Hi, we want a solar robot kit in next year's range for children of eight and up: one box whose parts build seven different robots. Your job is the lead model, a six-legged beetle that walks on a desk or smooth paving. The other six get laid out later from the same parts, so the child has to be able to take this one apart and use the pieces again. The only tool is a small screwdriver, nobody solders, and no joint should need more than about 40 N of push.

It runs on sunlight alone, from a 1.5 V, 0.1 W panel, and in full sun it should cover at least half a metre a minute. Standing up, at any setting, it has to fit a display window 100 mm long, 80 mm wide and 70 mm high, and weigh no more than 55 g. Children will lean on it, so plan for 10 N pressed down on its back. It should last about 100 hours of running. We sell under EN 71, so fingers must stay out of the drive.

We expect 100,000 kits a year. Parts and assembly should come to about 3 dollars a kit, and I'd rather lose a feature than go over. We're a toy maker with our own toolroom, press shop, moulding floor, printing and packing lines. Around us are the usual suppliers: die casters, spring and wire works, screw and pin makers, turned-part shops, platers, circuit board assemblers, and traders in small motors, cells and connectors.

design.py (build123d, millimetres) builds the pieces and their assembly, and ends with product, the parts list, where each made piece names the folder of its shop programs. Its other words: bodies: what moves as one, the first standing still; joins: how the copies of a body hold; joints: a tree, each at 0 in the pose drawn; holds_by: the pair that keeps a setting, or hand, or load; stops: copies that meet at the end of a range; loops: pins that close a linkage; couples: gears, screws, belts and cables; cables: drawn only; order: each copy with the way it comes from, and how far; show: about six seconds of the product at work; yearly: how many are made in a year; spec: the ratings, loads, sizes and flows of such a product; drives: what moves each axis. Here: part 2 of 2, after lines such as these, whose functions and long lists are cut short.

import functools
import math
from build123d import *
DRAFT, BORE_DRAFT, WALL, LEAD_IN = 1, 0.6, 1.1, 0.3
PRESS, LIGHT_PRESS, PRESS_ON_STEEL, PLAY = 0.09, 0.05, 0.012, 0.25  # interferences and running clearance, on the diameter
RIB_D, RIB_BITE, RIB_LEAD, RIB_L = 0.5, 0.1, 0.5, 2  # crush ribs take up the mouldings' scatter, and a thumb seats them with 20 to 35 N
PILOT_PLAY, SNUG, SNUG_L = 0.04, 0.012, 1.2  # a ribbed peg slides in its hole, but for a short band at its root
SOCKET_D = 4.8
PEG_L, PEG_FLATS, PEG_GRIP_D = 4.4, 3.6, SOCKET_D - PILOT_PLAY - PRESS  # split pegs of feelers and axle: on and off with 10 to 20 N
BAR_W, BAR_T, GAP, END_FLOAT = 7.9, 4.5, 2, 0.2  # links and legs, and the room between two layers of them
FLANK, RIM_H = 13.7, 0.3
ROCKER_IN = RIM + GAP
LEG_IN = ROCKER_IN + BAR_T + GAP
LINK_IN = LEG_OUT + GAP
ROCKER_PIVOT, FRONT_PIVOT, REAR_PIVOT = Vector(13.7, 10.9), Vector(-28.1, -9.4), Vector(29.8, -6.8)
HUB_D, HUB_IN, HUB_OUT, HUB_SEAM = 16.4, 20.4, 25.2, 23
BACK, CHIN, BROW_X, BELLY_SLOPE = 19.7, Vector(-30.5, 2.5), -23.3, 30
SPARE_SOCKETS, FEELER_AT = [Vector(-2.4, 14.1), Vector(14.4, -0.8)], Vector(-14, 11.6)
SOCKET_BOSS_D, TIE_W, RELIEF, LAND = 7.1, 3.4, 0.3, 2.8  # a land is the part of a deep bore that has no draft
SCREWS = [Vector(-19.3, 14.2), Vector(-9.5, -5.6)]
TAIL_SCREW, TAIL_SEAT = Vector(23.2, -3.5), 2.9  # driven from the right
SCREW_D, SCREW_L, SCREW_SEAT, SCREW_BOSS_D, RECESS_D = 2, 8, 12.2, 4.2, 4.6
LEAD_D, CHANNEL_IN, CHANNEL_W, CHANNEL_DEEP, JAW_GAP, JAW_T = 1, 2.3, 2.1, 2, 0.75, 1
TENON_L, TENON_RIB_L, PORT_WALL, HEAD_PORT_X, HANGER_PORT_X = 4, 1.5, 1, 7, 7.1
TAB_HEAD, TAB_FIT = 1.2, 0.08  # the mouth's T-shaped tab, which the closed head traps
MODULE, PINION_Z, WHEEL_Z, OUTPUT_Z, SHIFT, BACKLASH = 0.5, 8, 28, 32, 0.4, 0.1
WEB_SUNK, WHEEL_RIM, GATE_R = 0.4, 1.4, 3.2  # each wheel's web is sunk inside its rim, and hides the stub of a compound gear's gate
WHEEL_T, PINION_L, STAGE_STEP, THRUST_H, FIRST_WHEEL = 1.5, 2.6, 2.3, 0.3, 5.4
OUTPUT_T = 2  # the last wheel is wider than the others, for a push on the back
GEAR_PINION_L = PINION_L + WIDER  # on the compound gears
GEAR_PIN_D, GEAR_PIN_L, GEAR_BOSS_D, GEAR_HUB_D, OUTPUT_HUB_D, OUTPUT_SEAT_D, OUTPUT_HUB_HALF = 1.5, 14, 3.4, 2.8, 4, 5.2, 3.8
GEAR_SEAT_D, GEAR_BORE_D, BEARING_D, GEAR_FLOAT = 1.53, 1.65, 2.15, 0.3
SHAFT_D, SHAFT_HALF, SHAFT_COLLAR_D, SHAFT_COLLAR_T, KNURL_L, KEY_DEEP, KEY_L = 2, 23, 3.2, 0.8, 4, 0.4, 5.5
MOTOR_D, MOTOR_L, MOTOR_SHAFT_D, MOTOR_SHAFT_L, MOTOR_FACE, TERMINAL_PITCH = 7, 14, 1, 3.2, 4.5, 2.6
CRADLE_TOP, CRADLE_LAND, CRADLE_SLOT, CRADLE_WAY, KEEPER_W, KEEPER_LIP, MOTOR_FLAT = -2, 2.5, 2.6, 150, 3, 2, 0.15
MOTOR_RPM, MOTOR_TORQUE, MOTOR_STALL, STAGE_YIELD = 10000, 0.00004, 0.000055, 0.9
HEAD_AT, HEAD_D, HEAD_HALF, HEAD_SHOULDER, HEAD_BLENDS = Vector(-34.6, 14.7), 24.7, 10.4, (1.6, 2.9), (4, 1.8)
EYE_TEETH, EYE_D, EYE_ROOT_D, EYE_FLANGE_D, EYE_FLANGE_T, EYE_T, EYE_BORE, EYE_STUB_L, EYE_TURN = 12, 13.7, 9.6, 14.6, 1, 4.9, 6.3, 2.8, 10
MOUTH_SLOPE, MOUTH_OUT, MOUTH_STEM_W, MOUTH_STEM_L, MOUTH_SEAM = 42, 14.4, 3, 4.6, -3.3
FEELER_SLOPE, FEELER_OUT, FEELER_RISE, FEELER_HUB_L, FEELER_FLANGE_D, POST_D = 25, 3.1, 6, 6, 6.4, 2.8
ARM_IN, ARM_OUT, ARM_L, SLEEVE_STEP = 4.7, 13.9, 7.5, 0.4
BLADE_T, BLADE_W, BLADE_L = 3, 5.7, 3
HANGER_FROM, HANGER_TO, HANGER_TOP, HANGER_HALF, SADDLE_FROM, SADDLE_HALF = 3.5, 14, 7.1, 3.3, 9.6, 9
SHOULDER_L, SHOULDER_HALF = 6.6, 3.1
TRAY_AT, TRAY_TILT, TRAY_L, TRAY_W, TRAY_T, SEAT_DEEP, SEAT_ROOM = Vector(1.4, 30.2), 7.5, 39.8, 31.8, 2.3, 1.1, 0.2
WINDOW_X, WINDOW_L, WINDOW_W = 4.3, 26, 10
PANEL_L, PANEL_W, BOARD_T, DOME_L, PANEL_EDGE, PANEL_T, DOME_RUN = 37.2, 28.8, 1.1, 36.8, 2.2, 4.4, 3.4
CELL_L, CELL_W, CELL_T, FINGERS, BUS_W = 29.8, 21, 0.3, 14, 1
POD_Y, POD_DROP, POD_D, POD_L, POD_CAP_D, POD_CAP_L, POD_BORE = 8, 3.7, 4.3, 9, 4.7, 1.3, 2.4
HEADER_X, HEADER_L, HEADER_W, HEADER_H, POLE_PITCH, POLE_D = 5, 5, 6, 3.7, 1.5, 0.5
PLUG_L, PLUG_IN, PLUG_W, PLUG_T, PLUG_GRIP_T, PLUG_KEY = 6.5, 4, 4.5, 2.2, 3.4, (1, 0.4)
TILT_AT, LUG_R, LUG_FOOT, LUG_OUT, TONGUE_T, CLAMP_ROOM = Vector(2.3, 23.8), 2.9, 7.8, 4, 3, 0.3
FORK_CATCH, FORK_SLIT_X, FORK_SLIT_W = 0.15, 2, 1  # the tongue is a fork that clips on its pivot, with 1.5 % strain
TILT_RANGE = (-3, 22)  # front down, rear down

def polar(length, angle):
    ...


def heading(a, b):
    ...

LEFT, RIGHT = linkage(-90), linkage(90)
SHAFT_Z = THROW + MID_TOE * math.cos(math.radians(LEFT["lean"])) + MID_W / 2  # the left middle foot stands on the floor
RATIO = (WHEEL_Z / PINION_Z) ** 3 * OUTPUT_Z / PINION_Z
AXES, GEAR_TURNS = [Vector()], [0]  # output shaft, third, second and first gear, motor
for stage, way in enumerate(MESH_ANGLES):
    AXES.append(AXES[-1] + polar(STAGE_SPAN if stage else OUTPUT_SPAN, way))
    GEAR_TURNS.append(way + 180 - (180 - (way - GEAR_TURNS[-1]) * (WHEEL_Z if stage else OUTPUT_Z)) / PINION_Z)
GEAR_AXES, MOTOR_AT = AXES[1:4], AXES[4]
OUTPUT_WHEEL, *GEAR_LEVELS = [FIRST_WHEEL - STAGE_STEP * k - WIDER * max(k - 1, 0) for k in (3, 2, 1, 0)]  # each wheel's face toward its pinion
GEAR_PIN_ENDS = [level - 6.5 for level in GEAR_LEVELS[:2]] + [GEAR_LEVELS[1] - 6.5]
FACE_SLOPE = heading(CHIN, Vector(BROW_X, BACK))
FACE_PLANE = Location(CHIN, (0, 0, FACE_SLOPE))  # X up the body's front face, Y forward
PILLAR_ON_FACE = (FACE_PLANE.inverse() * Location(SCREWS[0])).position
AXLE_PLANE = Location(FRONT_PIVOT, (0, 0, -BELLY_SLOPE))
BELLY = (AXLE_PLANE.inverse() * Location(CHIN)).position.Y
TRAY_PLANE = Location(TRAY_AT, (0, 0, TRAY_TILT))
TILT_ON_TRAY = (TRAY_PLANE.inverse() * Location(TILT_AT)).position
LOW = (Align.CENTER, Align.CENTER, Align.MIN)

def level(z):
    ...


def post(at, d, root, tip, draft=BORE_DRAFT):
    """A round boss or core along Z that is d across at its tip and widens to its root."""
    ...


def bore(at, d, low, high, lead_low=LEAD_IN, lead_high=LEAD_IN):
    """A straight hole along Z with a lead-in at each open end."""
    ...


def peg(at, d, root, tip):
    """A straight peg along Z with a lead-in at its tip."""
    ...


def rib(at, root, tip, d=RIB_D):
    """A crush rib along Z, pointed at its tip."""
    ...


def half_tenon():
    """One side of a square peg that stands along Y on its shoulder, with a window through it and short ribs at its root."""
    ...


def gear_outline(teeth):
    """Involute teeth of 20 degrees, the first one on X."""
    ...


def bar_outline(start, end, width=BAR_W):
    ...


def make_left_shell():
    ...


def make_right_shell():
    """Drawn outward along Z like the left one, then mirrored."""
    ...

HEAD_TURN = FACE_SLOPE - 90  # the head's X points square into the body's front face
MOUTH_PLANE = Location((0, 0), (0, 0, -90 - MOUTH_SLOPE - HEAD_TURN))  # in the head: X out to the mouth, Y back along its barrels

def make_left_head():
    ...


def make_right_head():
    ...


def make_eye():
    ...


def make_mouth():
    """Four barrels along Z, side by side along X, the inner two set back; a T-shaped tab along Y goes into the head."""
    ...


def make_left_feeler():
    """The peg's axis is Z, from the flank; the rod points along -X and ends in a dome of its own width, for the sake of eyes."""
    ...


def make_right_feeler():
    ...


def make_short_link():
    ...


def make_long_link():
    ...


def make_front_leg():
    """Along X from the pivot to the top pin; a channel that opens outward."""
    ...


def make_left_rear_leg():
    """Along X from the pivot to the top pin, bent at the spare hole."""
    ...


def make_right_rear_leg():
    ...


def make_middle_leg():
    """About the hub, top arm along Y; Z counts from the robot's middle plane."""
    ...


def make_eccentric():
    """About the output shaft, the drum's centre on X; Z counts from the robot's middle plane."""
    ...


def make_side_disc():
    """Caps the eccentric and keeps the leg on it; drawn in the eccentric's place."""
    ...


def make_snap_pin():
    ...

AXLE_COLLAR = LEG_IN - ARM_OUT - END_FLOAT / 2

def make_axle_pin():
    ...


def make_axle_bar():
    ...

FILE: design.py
def make_axle_arm():
    """The sleeve's axis is Z, from the inner face; a blade keys the arm to the hanger."""
    thick = ARM_OUT - ARM_IN
    with BuildPart() as part:
        extrude(bar_outline((0, 0), (ARM_L, 0), BAR_W), amount=thick - SLEEVE_STEP, taper=BORE_DRAFT)
        add(post((0, 0), BAR_W - 0.25, thick - SLEEVE_STEP, thick))
        fillet(part.faces().sort_by(Axis.Z)[-1].edges(), RELIEF)
        with BuildSketch():
            with Locations((ARM_L, 0)):
                Rectangle(BLADE_T - PILOT_PLAY, BLADE_W - PILOT_PLAY)
        extrude(amount=-BLADE_L)
        chamfer(part.faces().sort_by(Axis.Z)[0].edges(), LEAD_IN)
        for hand in (-1, 1):
            add(rib((ARM_L, hand * (BLADE_W / 2 + RIB_BITE - RIB_D / 2)), 0, -TENON_RIB_L))
            add(rib((ARM_L + hand * (BLADE_T / 2 + RIB_BITE - RIB_D / 2), 0), 0, -TENON_RIB_L))
        for face, inward in ((0, 1), (thick, -1)):
            add(post((0, 0), SOCKET_D - PILOT_PLAY, face, face + inward * LAND), mode=Mode.SUBTRACT)
            add(post((0, 0), SOCKET_D, face, face + inward * LEAD_IN, 45), mode=Mode.SUBTRACT)
        # The sleeve's narrow middle grips the tips of both split pegs
        add(post((0, 0), PEG_GRIP_D, LAND, thick - LAND, 0), mode=Mode.SUBTRACT)
        add(post((ARM_L, 0), BAR_W - 2.4 * WALL, thick, WALL), mode=Mode.SUBTRACT)
    return part.part


def make_hanger():
    """Plugs into the belly, on which its shoulder and a rear stay bear, and carries the two axle arms."""
    low, shoulder_from = BAR_W / 2 + TAB_FIT, HANGER_PORT_X - SHOULDER_L / 2
    with BuildPart() as part:
        for start, end, bottom, top, half in ((HANGER_FROM, HANGER_TO, -low, low, ARM_IN), (HANGER_FROM, HANGER_TO, 0, HANGER_TOP, HANGER_HALF),
                                              (SADDLE_FROM, HANGER_TO, 0, HANGER_TOP, ARM_IN), (SADDLE_FROM, HANGER_TO, low, HANGER_TOP, SADDLE_HALF),
                                              (HANGER_TO - WALL, HANGER_TO, 0, BELLY, HANGER_HALF)):
            with BuildSketch():
                with Locations((start, bottom)):
                    Rectangle(end - start, top - bottom, align=Align.MIN)
            extrude(amount=half, taper=BORE_DRAFT)
        with Locations((shoulder_from, BELLY)):
            Box(SHOULDER_L, BELLY - low, SHOULDER_HALF, align=(Align.MIN, Align.MAX, Align.MIN))
        add(Pos(HANGER_PORT_X, BELLY) * half_tenon())
        # Pockets for the arms' blades, and cores in block and shoulder
        with BuildSketch(level(ARM_IN)):
            with Locations((ARM_L, 0)):
                Rectangle(BLADE_T, BLADE_W)
        extrude(amount=-BLADE_L, mode=Mode.SUBTRACT)
        with BuildSketch(level(ARM_IN - BLADE_L)):
            with Locations((ARM_L, 0)):
                Rectangle(BLADE_T, BLADE_W)
        extrude(amount=BLADE_L - ARM_IN, taper=3, mode=Mode.SUBTRACT)
        with BuildSketch(level(ARM_IN)):
            with Locations((HANGER_TO - WALL, 0)):
                Rectangle(HANGER_TO - ARM_L - BLADE_T / 2 - 2 * WALL, BLADE_W, align=(Align.MAX, Align.CENTER))
        extrude(amount=WALL / 2 - ARM_IN, taper=DRAFT, mode=Mode.SUBTRACT)
        with BuildSketch(level(SHOULDER_HALF)):
            with Locations((HANGER_PORT_X, HANGER_TOP)):
                Rectangle(SOCKET_D - 2 * WALL, BELLY - HANGER_TOP - PORT_WALL, align=(Align.CENTER, Align.MIN))
        extrude(amount=-SHOULDER_HALF, taper=BORE_DRAFT, mode=Mode.SUBTRACT)
        mirror(about=Plane.XY)
    return part.part


def pod_troughs():
    """The two pods are cored from the panel's seat."""
    with BuildPart() as troughs:
        with BuildSketch(Plane.YZ.offset(-TRAY_L / 2 + WALL + 0.4)):
            with Locations((-POD_Y, -POD_DROP), (POD_Y, -POD_DROP)):
                Circle(POD_BORE / 2)
                Polygon((-POD_BORE / 2, 0), (POD_BORE / 2, 0), (POD_BORE / 2 + 0.06, POD_DROP), (-POD_BORE / 2 - 0.06, POD_DROP), align=None)
        extrude(amount=POD_L - WALL - 0.4)
    return troughs.part


def hinge_eye():
    """The fork in the tray's tongue: an eye for the right shell's pivot, a flared throat under it, and a slit behind each jaw."""
    throat, neck = SCREW_BOSS_D / 2 - FORK_CATCH, 1.6
    with BuildSketch(Plane.XZ) as eye:
        with Locations(TILT_ON_TRAY):
            Circle(SCREW_BOSS_D / 2 + 0.1)
            Polygon((throat, 0), (-throat, 0), (-throat, -neck), (-throat - 0.8, -neck - 3), (throat + 0.8, -neck - 3), (throat, -neck), align=None)
            with Locations((-FORK_SLIT_X, 0), (FORK_SLIT_X, 0)):
                Rectangle(FORK_SLIT_W, -TILT_ON_TRAY.Y - TRAY_T, align=(Align.CENTER, Align.MIN))
    return eye.sketch


def make_tray():
    front, pivot = -TRAY_L / 2, Vector(TILT_ON_TRAY.X, TILT_ON_TRAY.Y)
    drop = TILT_AT.Y - BACK
    with BuildPart() as part:
        with Locations((0, 0, -TRAY_T)):
            Box(TRAY_L, TRAY_W, TRAY_T, align=LOW)
        chamfer(part.faces().sort_by(Axis.Z)[-1].edges(), 0.2)
        with BuildSketch(Plane.YZ.offset(front)):
            with Locations((-POD_Y, -POD_DROP), (POD_Y, -POD_DROP)):
                Circle(POD_D / 2)
                Rectangle(POD_D, POD_DROP - TRAY_T, align=(Align.CENTER, Align.MIN))
        extrude(amount=POD_L)
        for y in (-POD_Y, POD_Y):
            add(Location((front, y, -POD_DROP), (0, -90, 0)) * peg((0, 0), POD_CAP_D, 0, POD_CAP_L))
        # Tongue of the hinge; its two heels meet the back at the ends of the tilt
        heels = [pivot + polar(drop / math.cos(math.radians(lead)), -90 - TRAY_TILT + tilt + lead) for tilt, lead in zip(TILT_RANGE, (-38, 38))]
        with BuildSketch(Plane.XZ):
            Polygon((heels[0].X - 0.3, -TRAY_T), heels[0], pivot + polar(drop - 0.3, -90), heels[1], (heels[1].X + 0.3, -TRAY_T), align=None)
        extrude(amount=TONGUE_T / 2, both=True)
        extrude(hinge_eye(), amount=TONGUE_T, both=True, mode=Mode.SUBTRACT)
        with Locations((0, 0, -SEAT_DEEP)):
            Box(PANEL_L + 2 * SEAT_ROOM, PANEL_W + 2 * SEAT_ROOM, SEAT_DEEP, align=LOW, mode=Mode.SUBTRACT)
        with BuildSketch(level(-TRAY_T)):
            with Locations((WINDOW_X, -POD_Y), (WINDOW_X, POD_Y)):
                RectangleRounded(WINDOW_L, WINDOW_W, 1.5)
        extrude(amount=TRAY_T, mode=Mode.SUBTRACT)
        add(pod_troughs(), mode=Mode.SUBTRACT)
    return part.part


def dome_section(width):
    with BuildSketch() as section:
        with BuildLine():
            Polyline((-width / 2, PANEL_EDGE), (-width / 2, 0), (width / 2, 0), (width / 2, PANEL_EDGE))
            for hand in (-1, 1):
                TangentArc((hand * (width / 2 - DOME_RUN), PANEL_T), (hand * width / 2, PANEL_EDGE), tangent=(hand, 0))
            Line((DOME_RUN - width / 2, PANEL_T), (width / 2 - DOME_RUN, PANEL_T))
        make_face()
    return section.sketch


def make_panel():
    """Board and resin of the bought panel."""
    with BuildPart() as part:
        extrude(Plane.XZ * dome_section(DOME_L), amount=PANEL_W / 2, both=True)
        extrude(Plane.YZ * dome_section(PANEL_W), amount=DOME_L / 2, both=True, mode=Mode.INTERSECT)
        with BuildSketch():
            RectangleRounded(DOME_L + 0.1, PANEL_W + 0.1, 1.2)
        extrude(amount=PANEL_T, mode=Mode.INTERSECT)
        Box(PANEL_L, PANEL_W, BOARD_T, align=LOW)
        with Locations((0, 0, PANEL_T - CELL_T)):
            Box(CELL_L, CELL_W, CELL_T, align=LOW, mode=Mode.SUBTRACT)
    return part.part


def make_cell():
    """The panel's silicon, with its collector fingers."""
    with BuildPart() as part:
        with Locations((-BUS_W / 2, 0)):
            Box(CELL_L - BUS_W, CELL_W, CELL_T, align=LOW)
            with GridLocations(0, CELL_W / FINGERS, 1, FINGERS):
                Box(CELL_L - BUS_W, 0.15, CELL_T + 0.06, align=LOW)
    return part.part


def make_bus_bar():
    with BuildPart() as part:
        with Locations(((CELL_L - BUS_W) / 2, 0)):
            Box(BUS_W, CELL_W, CELL_T + 0.06, align=LOW)
    return part.part


def plug_section():
    """Across X, about the poles: the plug's nose, whose one rib keys it."""
    with BuildSketch(Plane.YZ) as section:
        Rectangle(PLUG_W, PLUG_T)
        with Locations((0, -PLUG_T / 2)):
            Rectangle(*PLUG_KEY, align=(Align.CENTER, Align.MAX))
    return section.sketch


def poles(grip=0):
    with BuildSketch(Plane.YZ) as section:
        with GridLocations(POLE_PITCH, 0, 2, 1):
            Circle((POLE_D - grip) / 2)
    return section.sketch


def make_panel_socket():
    """The header with its two pins, along X from the floor of its pocket."""
    with BuildPart() as part:
        with Locations((PLUG_IN, 0, 0)):
            Box(HEADER_L, HEADER_W, HEADER_H, align=(Align.MAX, Align.CENTER, Align.CENTER))
        extrude(plug_section(), amount=PLUG_IN, mode=Mode.SUBTRACT)
        extrude(poles(), amount=PLUG_IN - 1)
    return part.part


def make_motor_plug():
    """The housing with its two crimped contacts, which spring over the pins; along X from its nose."""
    with BuildPart() as part:
        extrude(plug_section(), amount=PLUG_L)
        chamfer(part.faces().sort_by(Axis.X)[0].edges(), 0.15)
        with Locations((PLUG_L, 0, 0)):
            Box(1, PLUG_W, PLUG_GRIP_T, align=(Align.MAX, Align.CENTER, Align.CENTER))
        extrude(poles(LIGHT_PRESS), amount=PLUG_IN, mode=Mode.SUBTRACT)
        with BuildSketch(Plane.YZ.offset(PLUG_L)):
            with GridLocations(POLE_PITCH, 0, 2, 1):
                Circle(LEAD_D / 2)
        extrude(amount=PLUG_IN - PLUG_L, mode=Mode.SUBTRACT)
    return part.part


def flatted(d):
    """The section of the motor shaft's end."""
    with BuildSketch() as section:
        Circle(d / 2)
        with Locations((d / 2 - MOTOR_FLAT, 0)):
            Rectangle(d, d, align=(Align.MIN, Align.CENTER), mode=Mode.SUBTRACT)
    return section.sketch


def make_pinion():
    with BuildPart() as part:
        extrude(gear_outline(PINION_Z), amount=PINION_L)
        extrude(flatted(MOTOR_SHAFT_D - PRESS_ON_STEEL), amount=PINION_L, mode=Mode.SUBTRACT)
        add(post((0, 0), MOTOR_SHAFT_D - 2 * MOTOR_FLAT, 0, LEAD_IN, 45), mode=Mode.SUBTRACT)
    return part.part


def webbed_wheel(teeth, thick=WHEEL_T):
    """A wheel on XY, with its web sunk from above."""
    with BuildPart() as part:
        extrude(gear_outline(teeth), amount=thick)
        add(post((0, 0), MODULE * teeth - 2 * WHEEL_RIM - 2 * WEB_SUNK, thick, thick - WEB_SUNK, 30), mode=Mode.SUBTRACT)
    return part.part


def make_compound_gear():
    with BuildPart() as part:
        add(webbed_wheel(WHEEL_Z))
        extrude(gear_outline(PINION_Z), amount=-GEAR_PINION_L)
        Cylinder(GEAR_HUB_D / 2, WHEEL_T + THRUST_H, align=LOW)
        add(bore((0, 0), GEAR_BORE_D, -GEAR_PINION_L, WHEEL_T + THRUST_H, 0.1, 0.1), mode=Mode.SUBTRACT)
    return part.part


def make_output_gear():
    """Pressed over the shaft's knurl until its hub meets the collar."""
    seat = SHAFT_COLLAR_T - OUTPUT_HUB_HALF
    with BuildPart() as part:
        add(Pos(0, 0, OUTPUT_WHEEL) * webbed_wheel(OUTPUT_Z, OUTPUT_T))
        for d, end in ((OUTPUT_SEAT_D, seat), (OUTPUT_HUB_D, OUTPUT_HUB_HALF)):
            add(post((0, 0), d, OUTPUT_WHEEL + OUTPUT_T / 2, end))
        add(bore((0, 0), SHAFT_D - PRESS_ON_STEEL, seat, OUTPUT_HUB_HALF), mode=Mode.SUBTRACT)
    return part.part


def shaft_section():
    """Radius and height of the round blank, with the collar that stops the output gear."""
    r, collar_r, collar = SHAFT_D / 2, SHAFT_COLLAR_D / 2, -OUTPUT_HUB_HALF
    return [(0, -SHAFT_HALF), (r - LEAD_IN, -SHAFT_HALF), (r, LEAD_IN - SHAFT_HALF), (r, collar), (collar_r, collar), (collar_r, collar + SHAFT_COLLAR_T),
            (r, collar + SHAFT_COLLAR_T), (r, SHAFT_HALF - LEAD_IN), (r - LEAD_IN, SHAFT_HALF), (0, SHAFT_HALF)]


def make_output_shaft():
    """The flats at its ends face opposite ways, which sets the eccentrics half a turn apart."""
    # The knurl for the gear stands 0.1 proud and is drawn smooth
    with BuildPart() as part:
        with BuildSketch(Plane.XZ):
            Polygon(*shaft_section(), align=None)
        revolve(axis=Axis.Z)
        with Locations(*[(side * SHAFT_D / 2, 0, side * SHAFT_HALF) for side in (1, -1)]):
            Box(2 * KEY_DEEP, SHAFT_D, 2 * KEY_L, mode=Mode.SUBTRACT)
    return part.part


def make_gear_pin():
    with BuildPart() as part:
        Cylinder(GEAR_PIN_D / 2, GEAR_PIN_L, align=LOW)
        chamfer(part.edges().filter_by(GeomType.CIRCLE), 0.15)
    return part.part


def make_motor():
    """The can, from its front face along -Z, with two terminals at the back, on which its maker solders the leads."""
    with BuildPart() as part:
        with Locations((0, 0, -MOTOR_L)):
            Cylinder(MOTOR_D / 2, MOTOR_L, align=LOW)
        chamfer(part.edges().filter_by(GeomType.CIRCLE), 0.2)
        with Locations((0, 0, -MOTOR_L - 1.2)):
            with GridLocations(0, TERMINAL_PITCH, 1, 2):
                Box(0.3, 1, 1.2, align=LOW)
        add(post((0, 0), MOTOR_SHAFT_D + 0.04, 0, 2 - MOTOR_L, 0), mode=Mode.SUBTRACT)
    return part.part


def make_motor_shaft():
    with BuildPart() as part:
        add(post((0, 0), MOTOR_SHAFT_D, 2.05 - MOTOR_L, END_FLOAT, 0))
        extrude(flatted(MOTOR_SHAFT_D), amount=MOTOR_SHAFT_L)
    return part.part


def make_screw():
    with BuildPart() as part:
        with BuildSketch(Plane.XZ):
            Polygon((0, -SCREW_L), (0.2, -SCREW_L), (SCREW_D / 2, 1.6 - SCREW_L), (SCREW_D / 2, 0), (1.9, 0), (1.9, 0.96), (1.3, 1.66), (0, 1.66), align=None)
        revolve(axis=Axis.Z)
        with BuildSketch(level(1.66)):
            Rectangle(3, 0.5)
            Rectangle(0.5, 3)
        extrude(amount=-0.9, mode=Mode.SUBTRACT)
    return part.part


MIDDLE = Pos(0, 0, SHAFT_Z) * Plane.XZ.location  # X to the tail, Y up, Z out to the left
TRAY = MIDDLE * TRAY_PLANE * Rot(-90, 0, 0)
HEAD = MIDDLE * Location(HEAD_AT, (0, 0, HEAD_TURN))
CONNECTOR = TRAY * Pos(HEADER_X + HEADER_L - PLUG_IN, POD_Y, -SEAT_DEEP - HEADER_H / 2)
SIDES = {1: LEFT, -1: RIGHT}


def place(side, at, out=0, turn=0):
    """On the left (1) or right (-1) side, Z outward from that layer and X at that angle."""
    return MIDDLE * Location((at.X, at.Y, side * out), (0, 0, turn)) * Rot(90 - 90 * side, 0, 0)


def point(at, out=0):
    return [at.X, -out, at.Y + SHAFT_Z]


def pin_places(side):
    """Rocker pivot, rear pivot, top pin, front arm, rear arm, front leg's top, rear leg's top."""
    s = SIDES[side]
    pins = [(ROCKER_PIVOT, ROCKER_IN, 60), (REAR_PIVOT, LEG_IN, 25), (s["top"], LEG_IN, 78), (s["front_arm"], LINK_IN, 92),
            (s["rear_arm"], LINK_IN, 92), (s["front_top"], LINK_IN, 65), (s["rear_top"], LINK_IN, 60)]
    return [place(side, at, layer - GAP / 2, turn) for at, layer, turn in pins]


if __name__ == "__main__":
    snap_pin, short_link, long_link, front_leg, middle_leg = make_snap_pin(), make_short_link(), make_long_link(), make_front_leg(), make_middle_leg()
    eccentric, eye, axle_arm, axle_pin, compound_gear = make_eccentric(), make_eye(), make_axle_arm(), make_axle_pin(), make_compound_gear()
    gear_pin, screw, side_disc = make_gear_pin(), make_screw(), make_side_disc()
    assembly = Compound(children=[
        MIDDLE * make_right_shell(),  # Right shell-1
        MIDDLE * make_left_shell(),  # Left shell-1
        *[place(1, at, seat, -5) * screw for at, seat in zip([*SCREWS, TILT_AT], (SCREW_SEAT, SCREW_SEAT, LUG_OUT))],  # Screw
        place(-1, TAIL_SCREW, TAIL_SEAT) * screw,  # Screw-4
        place(1, MOTOR_AT, MOTOR_FACE, CRADLE_WAY) * make_motor(),  # Motor-1
        place(1, MOTOR_AT, MOTOR_FACE, GEAR_TURNS[4]) * make_motor_shaft(),  # Motor shaft-1
        place(1, MOTOR_AT, MOTOR_FACE + MOTOR_SHAFT_L - PINION_L, GEAR_TURNS[4]) * make_pinion(),  # Pinion-1
        *[place(1, at, end) * gear_pin for at, end in zip(GEAR_AXES, GEAR_PIN_ENDS)],  # Gear pin
        *[place(1, at, wheel, turn) * compound_gear for at, wheel, turn in zip(GEAR_AXES, GEAR_LEVELS, GEAR_TURNS[1:])],  # Compound gear
        MIDDLE * make_output_gear(),  # Output gear-1
        MIDDLE * Rot(0, 0, LEFT["crank"]) * make_output_shaft(),  # Output shaft-1
        *[place(side, Vector(), 0, s["crank"]) * eccentric for side, s in SIDES.items()],  # Eccentric
        *[place(side, Vector(), 0, s["crank"]) * side_disc for side, s in SIDES.items()],  # Side disc
        *[place(side, s["hub"], 0, s["lean"] + 90 - 90 * side) * middle_leg for side, s in SIDES.items()],  # Middle leg
        *[place(side, ROCKER_PIVOT, ROCKER_IN, heading(ROCKER_PIVOT, s["top"])) * short_link for side, s in SIDES.items()],  # Short link
        *[place(side, s["front_arm"], LINK_IN, heading(s["front_arm"], s["front_top"])) * short_link for side, s in SIDES.items()],  # Short link
        *[place(side, s["rear_arm"], LINK_IN, heading(s["rear_arm"], s["rear_top"])) * long_link for side, s in SIDES.items()],  # Long link
        *[place(side, FRONT_PIVOT, LEG_IN, heading(FRONT_PIVOT, s["front_top"])) * front_leg for side, s in SIDES.items()],  # Front leg
        place(1, REAR_PIVOT, LEG_IN, heading(REAR_PIVOT, LEFT["rear_top"])) * make_left_rear_leg(),  # Left rear leg-1
        place(-1, REAR_PIVOT, LEG_IN, heading(REAR_PIVOT, RIGHT["rear_top"])) * make_right_rear_leg(),  # Right rear leg-1
        *[at * snap_pin for side in SIDES for at in pin_places(side)],  # Snap pin
        MIDDLE * AXLE_PLANE * make_hanger(),  # Hanger-1
        *[place(side, FRONT_PIVOT, ARM_IN, -BELLY_SLOPE) * axle_arm for side in SIDES],  # Axle arm
        place(1, FRONT_PIVOT, 0, 65) * make_axle_bar(),  # Axle bar-1
        *[place(side, FRONT_PIVOT, ARM_OUT + AXLE_COLLAR / 2, 65) * axle_pin for side in SIDES],  # Axle pin
        HEAD * make_right_head(),  # Right head-1
        HEAD * make_left_head(),  # Left head-1
        *[place(side, HEAD_AT, HEAD_HALF, EYE_TURN) * eye for side in SIDES],  # Eye
        HEAD * MOUTH_PLANE * Plane(origin=(MOUTH_OUT, 0, 0), x_dir=(0, 0, 1), z_dir=(0, -1, 0)).location * make_mouth(),  # Mouth-1
        place(1, FEELER_AT, FLANK, -FEELER_SLOPE) * make_left_feeler(),  # Left feeler-1
        place(-1, FEELER_AT, FLANK, 180 - FEELER_SLOPE) * make_right_feeler(),  # Right feeler-1
        TRAY * make_tray(),  # Tray-1
        TRAY * Pos(0, 0, -SEAT_DEEP) * make_panel(),  # Solar panel-1
        TRAY * Pos(0, 0, PANEL_T - CELL_T - SEAT_DEEP) * make_cell(),  # Solar cell-1
        TRAY * Pos(0, 0, PANEL_T - CELL_T - SEAT_DEEP) * make_bus_bar(),  # Bus bar-1
        CONNECTOR * make_panel_socket(),  # Panel socket-1
        CONNECTOR * make_motor_plug(),  # Motor plug-1
    ])

ORANGE, BLACK, WHITE, GREY = "#f4781e plastic", "#1e1e20 plastic", "#ecece8 plastic", "#707174 plastic"
MOULDED = {
    ("ABS", ORANGE): ["Left shell", "Right shell", "Left head", "Right head", "Tray", "Eccentric", "Side disc", "Hanger", "Axle arm"],
    ("ABS", BLACK): ["Front leg", "Left rear leg", "Right rear leg", "Short link", "Long link", "Mouth"],
    ("ABS", WHITE): ["Middle leg", "Eye", "Left feeler", "Right feeler"],
    ("ABS", GREY): ["Snap pin", "Axle pin", "Axle bar"],
    ("acetal (POM)", WHITE): ["Pinion", "Compound gear", "Output gear"],
}
PANEL = "epoxy solar panel 37 x 29, 1.5 V 0.1 W, with JST ZH header"
MOTOR = "coreless DC motor 7 x 14, D-cut 1 mm shaft, 1.5 V 0.09 W, with two leads"

ACROSS, OUTWARD = [0, -1, 0], {1: [0, -1, 0], -1: [0, 1, 0]}
NAMES = {1: "left", -1: "right"}


def copies(side):
    """The names of one side's copies."""
    n, pins = (1 if side > 0 else 2), (1 if side > 0 else 8)
    names = dict(shell=f"{NAMES[side].title()} shell-1", eccentric=f"Eccentric-{n}", disc=f"Side disc-{n}", middle=f"Middle leg-{n}", rocker=f"Short link-{n}", front_link=f"Short link-{n + 2}",
                 rear_link=f"Long link-{n}", front=f"Front leg-{n}", rear=f"{NAMES[side].title()} rear leg-1", arm=f"Axle arm-{n}", axle_pin=f"Axle pin-{n}",
                 head=f"{NAMES[side].title()} head-1", eye=f"Eye-{n}", feeler=f"{NAMES[side].title()} feeler-1")
    for k, pin in enumerate(("rocker_pin", "rear_pin", "top_pin", "front_arm_pin", "rear_arm_pin", "front_top_pin", "rear_top_pin")):
        names[pin] = f"Snap pin-{pins + k}"
    return names


def side_bodies(side):
    c, name = copies(side), NAMES[side]
    return {f"{name} middle leg": [c["middle"], c["top_pin"], c["front_arm_pin"], c["rear_arm_pin"]], f"{name} rocker": [c["rocker"]],
            f"{name} front link": [c["front_link"]], f"{name} rear link": [c["rear_link"]],
            f"{name} front leg": [c["front"], c["front_top_pin"]], f"{name} rear leg": [c["rear"], c["rear_top_pin"]]}


def side_joins(side):
    c = copies(side)
    pressed = [("eye", "head"), ("feeler", "shell"), ("axle_pin", "arm"), ("disc", "eccentric"), ("head", "shell")]
    snapped = [("rocker_pin", "shell"), ("rear_pin", "shell"), ("top_pin", "middle"), ("front_arm_pin", "middle"), ("rear_arm_pin", "middle"), ("front_top_pin", "front"), ("rear_top_pin", "rear"),
               ("rocker", "rocker_pin"), ("rocker", "top_pin"), ("front", "axle_pin"), ("rear", "rear_pin"),
               ("front_link", "front_arm_pin"), ("front_link", "front_top_pin"), ("rear_link", "rear_arm_pin"), ("rear_link", "rear_top_pin")]
    return [[c["eccentric"], "Output shaft-1", "press"], [c["arm"], "Hanger-1", "press"], ["Axle bar-1", c["arm"], "press"], ["Hanger-1", c["shell"], "press"],
            *[[c[a], c[b], "press"] for a, b in pressed], *[[c[a], c[b], "snap"] for a, b in snapped]]


def hinge(name, on, moves, at, out):
    return {"name": name, "type": "hinge", "on": on, "moves": moves, "at": point(at, out), "axis": ACROSS}


def side_joints(side):
    s, name, middle = SIDES[side], NAMES[side], f"{NAMES[side]} middle leg"
    places = [("rocker", "frame", ROCKER_PIVOT, ROCKER_IN), ("middle leg", f"{name} rocker", s["top"], ROCKER_IN), ("front leg", "frame", FRONT_PIVOT, LEG_IN), ("rear leg", "frame", REAR_PIVOT, LEG_IN),
              ("front link", middle, s["front_arm"], LINK_IN), ("rear link", middle, s["rear_arm"], LINK_IN)]
    return [hinge(f"{name} {link}", on, f"{name} {link}", at, side * (layer + BAR_T / 2)) for link, on, at, layer in places]


def side_loops(side):
    s, name = SIDES[side], NAMES[side]
    pins = [("crank", f"{name} middle leg", s["hub"], HUB_IN), (f"{name} front leg", f"{name} front link", s["front_top"], LINK_IN), (f"{name} rear leg", f"{name} rear link", s["rear_top"], LINK_IN)]
    return [{"between": [a, b], "at": point(at, side * (layer + BAR_T / 2)), "axis": ACROSS} for a, b, at, layer in pins]


def put(way, travel, *names):
    return {"put": list(names), "from": way, "travel": travel}


def side_steps(side):
    c = copies(side)
    steps = [("feeler",), ("axle_pin",), ("eccentric",), ("rocker_pin", "rear_pin"), ("rocker",), ("top_pin",), ("middle",), ("disc",), ("front", "rear"),
             ("front_arm_pin", "rear_arm_pin", "front_top_pin", "rear_top_pin"), ("front_link", "rear_link")]
    return [put(OUTWARD[side], 25, *[c[name] for name in step]) for step in steps]


def lead(side, finish):
    """From the plug in a loop under the tray, past the hinge, forward over the back, through the jaws, and round the pillar to the motor."""
    def on_plug(x, z, way):
        along = polar(1, way + TRAY_TILT)
        return ["tray", list((CONNECTOR * Pos(x, -side * POLE_PITCH / 2, z)).position), [along.X, 0, along.Y]]

    def on_frame(at, out, way, dive=0):
        along = polar(1, way)
        return ["frame", point(at, -out), [along.X, dive, along.Y]]

    def behind_face(x, deep):
        return (FACE_PLANE * Pos(x, -deep)).position

    lane, bend, down = side * LEAD_D / 2, 3 * LEAD_D, FACE_SLOPE + 180
    deep, jaws, behind = CHANNEL_IN + lane, CHANNEL_DEEP - JAW_GAP / 2, MOTOR_L - MOTOR_FACE + 1
    mouth = Vector(BROW_X + deep / math.sin(math.radians(FACE_SLOPE)), BACK)
    reach = bend + LEAD_D / 2 - lane  # the two leads take each bend side by side
    return {"d": LEAD_D, "finish": finish, "through": [
        on_plug(PLUG_L, 0, 0), on_plug(PLUG_L + bend, -bend, -90), on_plug(PLUG_L, -2 * bend, 180),
        on_frame(Vector(TILT_AT.X, BACK + 1.5), POD_Y - side * POLE_PITCH / 2, 180),
        on_frame(Vector(-9, BACK + 2.3 - lane), 3 - lane, 180, -0.3),
        on_frame(mouth + polar(reach, down + 90) + polar(reach, 90), jaws, 180),
        on_frame(mouth, jaws, down), on_frame(behind_face(PILLAR_ON_FACE.X, deep), jaws, down),
        on_frame(behind_face(PILLAR_ON_FACE.X - reach, -PILLAR_ON_FACE.Y), 4.5, down + 90, 1.2),
        on_frame(MOTOR_AT + polar(MOTOR_D / 2 + 1.2, CRADLE_WAY) + polar(lane, CRADLE_WAY - 90), behind - 0.3, CRADLE_WAY + 180, 0.4),
        on_frame(MOTOR_AT + polar(side * TERMINAL_PITCH / 2, CRADLE_WAY - 90), behind, CRADLE_WAY + 180)]}


TRAY_UP = [-math.sin(math.radians(TRAY_TILT)), 0, math.cos(math.radians(TRAY_TILT))]
TRAY_REAR = [TRAY_UP[2], 0, -TRAY_UP[0]]
FORWARD, UNDER = [[way.X, 0, way.Y] for way in (polar(1, FACE_SLOPE + 90), polar(1, -90 - BELLY_SLOPE))]  # out of the two square sockets

GEARS = ["third gear", "second gear", "first gear"]
GEARING = RATIO * STAGE_YIELD**4

product = {
    "name": "Solar beetle walker (7-in-1 solar robot kit)",
    "yearly": 100000,
    "pieces": {
        **{name: {"folder": name.lower().replace(" ", "_"), "material": material, "finish": finish} for (material, finish), names in MOULDED.items() for name in names},
        "Output shaft": {"folder": "output_shaft", "material": "cold-heading steel C10C", "finish": "nickel"},
        "Gear pin": {"bought": f"ISO2338 {GEAR_PIN_D}x{GEAR_PIN_L}"},
        "Screw": {"bought": f"TAPPING {SCREW_D}x{SCREW_L}", "finish": "chrome"},
        "Motor": {"bought": MOTOR, "material": "steel", "finish": "nickel", "grams": 2.3},
        "Motor shaft": {"bought": MOTOR, "material": "steel", "finish": "steel", "grams": 0.09},
        "Solar panel": {"bought": PANEL, "material": "epoxy", "finish": "#0c0c0e plastic", "grams": 4.6},
        "Solar cell": {"bought": PANEL, "material": "silicon", "finish": "#14163c plastic", "grams": 0.35},
        "Bus bar": {"bought": PANEL, "material": "copper", "finish": "tin", "grams": 0.05},
        "Panel socket": {"bought": PANEL, "material": "PA6", "finish": WHITE, "grams": 0.12},
        "Motor plug": {"bought": "JST ZHR-2 keyed plug with two crimp contacts, 50 V 1 A", "material": "PA6", "finish": WHITE, "grams": 0.07},
    },
    "bodies": {
        "frame": ["Right shell-1"],
        "crank": ["Output shaft-1", "Output gear-1", "Eccentric-1", "Eccentric-2", "Side disc-1", "Side disc-2"],
        **{name: [f"Compound gear-{k + 1}"] for k, name in enumerate(GEARS)},
        "rotor": ["Motor shaft-1", "Pinion-1"],
        "tray": ["Tray-1", "Solar panel-1", "Solar cell-1", "Bus bar-1", "Panel socket-1", "Motor plug-1"],
        **side_bodies(1), **side_bodies(-1),
    },
    "joins": [
        ["Left head-1", "Right head-1", "press"], ["Motor-1", "Right shell-1", "press"],
        ["Pinion-1", "Motor shaft-1", "press"], ["Output gear-1", "Output shaft-1", "press"],
        ["Solar panel-1", "Tray-1", "glue"],  # double-sided tape in the seat, which isn't drawn
        ["Solar cell-1", "Solar panel-1", "glue"], ["Bus bar-1", "Solar panel-1", "glue"],  # potted in the bought panel's resin
        ["Motor plug-1", "Panel socket-1", "press"], ["Tray-1", "Right shell-1", "snap"],
        *side_joins(1), *side_joins(-1),
    ],
    "joints": [
        hinge("crank", "frame", "crank", Vector(), 0),
        *[hinge(name, "frame", name, at, wheel) for name, at, wheel in zip(GEARS, GEAR_AXES, GEAR_LEVELS)],
        hinge("rotor", "frame", "rotor", MOTOR_AT, MOTOR_FACE),
        *side_joints(1), *side_joints(-1),
        {**hinge("panel tilt", "frame", "tray", TILT_AT, 0), "axis": [0, 1, 0], "range": list(TILT_RANGE), "holds_by": ["Left shell-1", "Tray-1"]},  # Screw-3 squeezes them
    ],
    "stops": [{"joint": "panel tilt", "at": end, "between": ["Tray-1", "Left shell-1"]} for end in TILT_RANGE],
    "loops": [*side_loops(1), *side_loops(-1)],
    "couples": [
        {"follows": "third gear", "drive": "crank", "ratio": -OUTPUT_Z / PINION_Z, "between": ["Compound gear-1", "Output gear-1"]},
        {"follows": "second gear", "drive": "third gear", "ratio": -WHEEL_Z / PINION_Z, "between": ["Compound gear-2", "Compound gear-1"]},
        {"follows": "first gear", "drive": "second gear", "ratio": -WHEEL_Z / PINION_Z, "between": ["Compound gear-3", "Compound gear-2"]},
        {"follows": "rotor", "drive": "first gear", "ratio": -WHEEL_Z / PINION_Z, "between": ["Pinion-1", "Compound gear-3"]},
    ],
    "drives": [{"joint": "crank", "by": ["Motor-1", "Motor shaft-1"], "rated": round(MOTOR_TORQUE * GEARING, 4), "peak": round(MOTOR_STALL * GEARING, 4), "speed": round(6 * MOTOR_RPM / RATIO), "brake": False}],
    # One rail: the panel gives 1.5 V and 70 mA in full sun, through its header, the keyed plug (1 A) and the red (+) and black (-) lead, straight
    # to the motor (60 mA at rated torque; the peak is what the panel's 75 mA short-circuit current gives). There is no driver, switch, brake or
    # sensor: shade stops the robot. Panel and motor come with header and leads on, and the plug is crimped at the factory: the builder solders nothing.
    "cables": [lead(-1, "#d01820 plastic"), lead(1, "#141414 plastic")],
    "order": [
        {"put": ["Right shell-1"]},
        put(ACROSS, 25, "Gear pin-1", "Gear pin-2", "Gear pin-3"),
        {"group": "output", "steps": [{"put": ["Output shaft-1"]}, put(ACROSS, 30, "Output gear-1")]}, put(ACROSS, 40, "@output"),
        {"group": "motor", "steps": [{"put": ["Motor-1", "Motor shaft-1"]}, put(ACROSS, 6, "Pinion-1")]}, put(ACROSS, 25, "@motor"),
        *[put(ACROSS, 25, f"Compound gear-{n}") for n in (1, 2, 3)],
        put(ACROSS, 40, "Left shell-1"), put(ACROSS, 15, "Screw-1", "Screw-2"), put(OUTWARD[-1], 25, "Screw-4"),
        # The gearbox stays shut from here on: all the rest plugs on, and pulls off again for the kit's other robots
        {"group": "head", "steps": [{"put": ["Right head-1"]}, put(ACROSS, 20, "Mouth-1"), put(ACROSS, 20, "Left head-1"), put(OUTWARD[1], 8, "Eye-1"), put(OUTWARD[-1], 8, "Eye-2")]},
        put(FORWARD, 12, "@head"), put(UNDER, 12, "Hanger-1"),
        {"group": "tray", "steps": [{"put": ["Tray-1"]}, put(TRAY_UP, 10, "Solar panel-1", "Solar cell-1", "Bus bar-1", "Panel socket-1"),
                                    {"put": ["Motor plug-1"], "path": [[(PLUG_IN + 0.2) * v for v in TRAY_REAR], [-8 * v for v in TRAY_UP]]}]},
        put(TRAY_UP, 12, "@tray"), put(ACROSS, 20, "Screw-3"),
        put(OUTWARD[-1], 15, "Axle arm-2"), put(ACROSS, 30, "Axle bar-1"), put(ACROSS, 15, "Axle arm-1"),
        *side_steps(1), *side_steps(-1),
    ],
    "show": [{"move": {"panel tilt": 18}, "seconds": 1}, {"move": {"crank": 1440}, "seconds": 4.1, "steady": True}, {"move": {"panel tilt": 0}, "seconds": 1}],
    "spec": {"size": [88, 68, 58], "grams": 40, "volts": 1.5, "watts": 0.1},
}
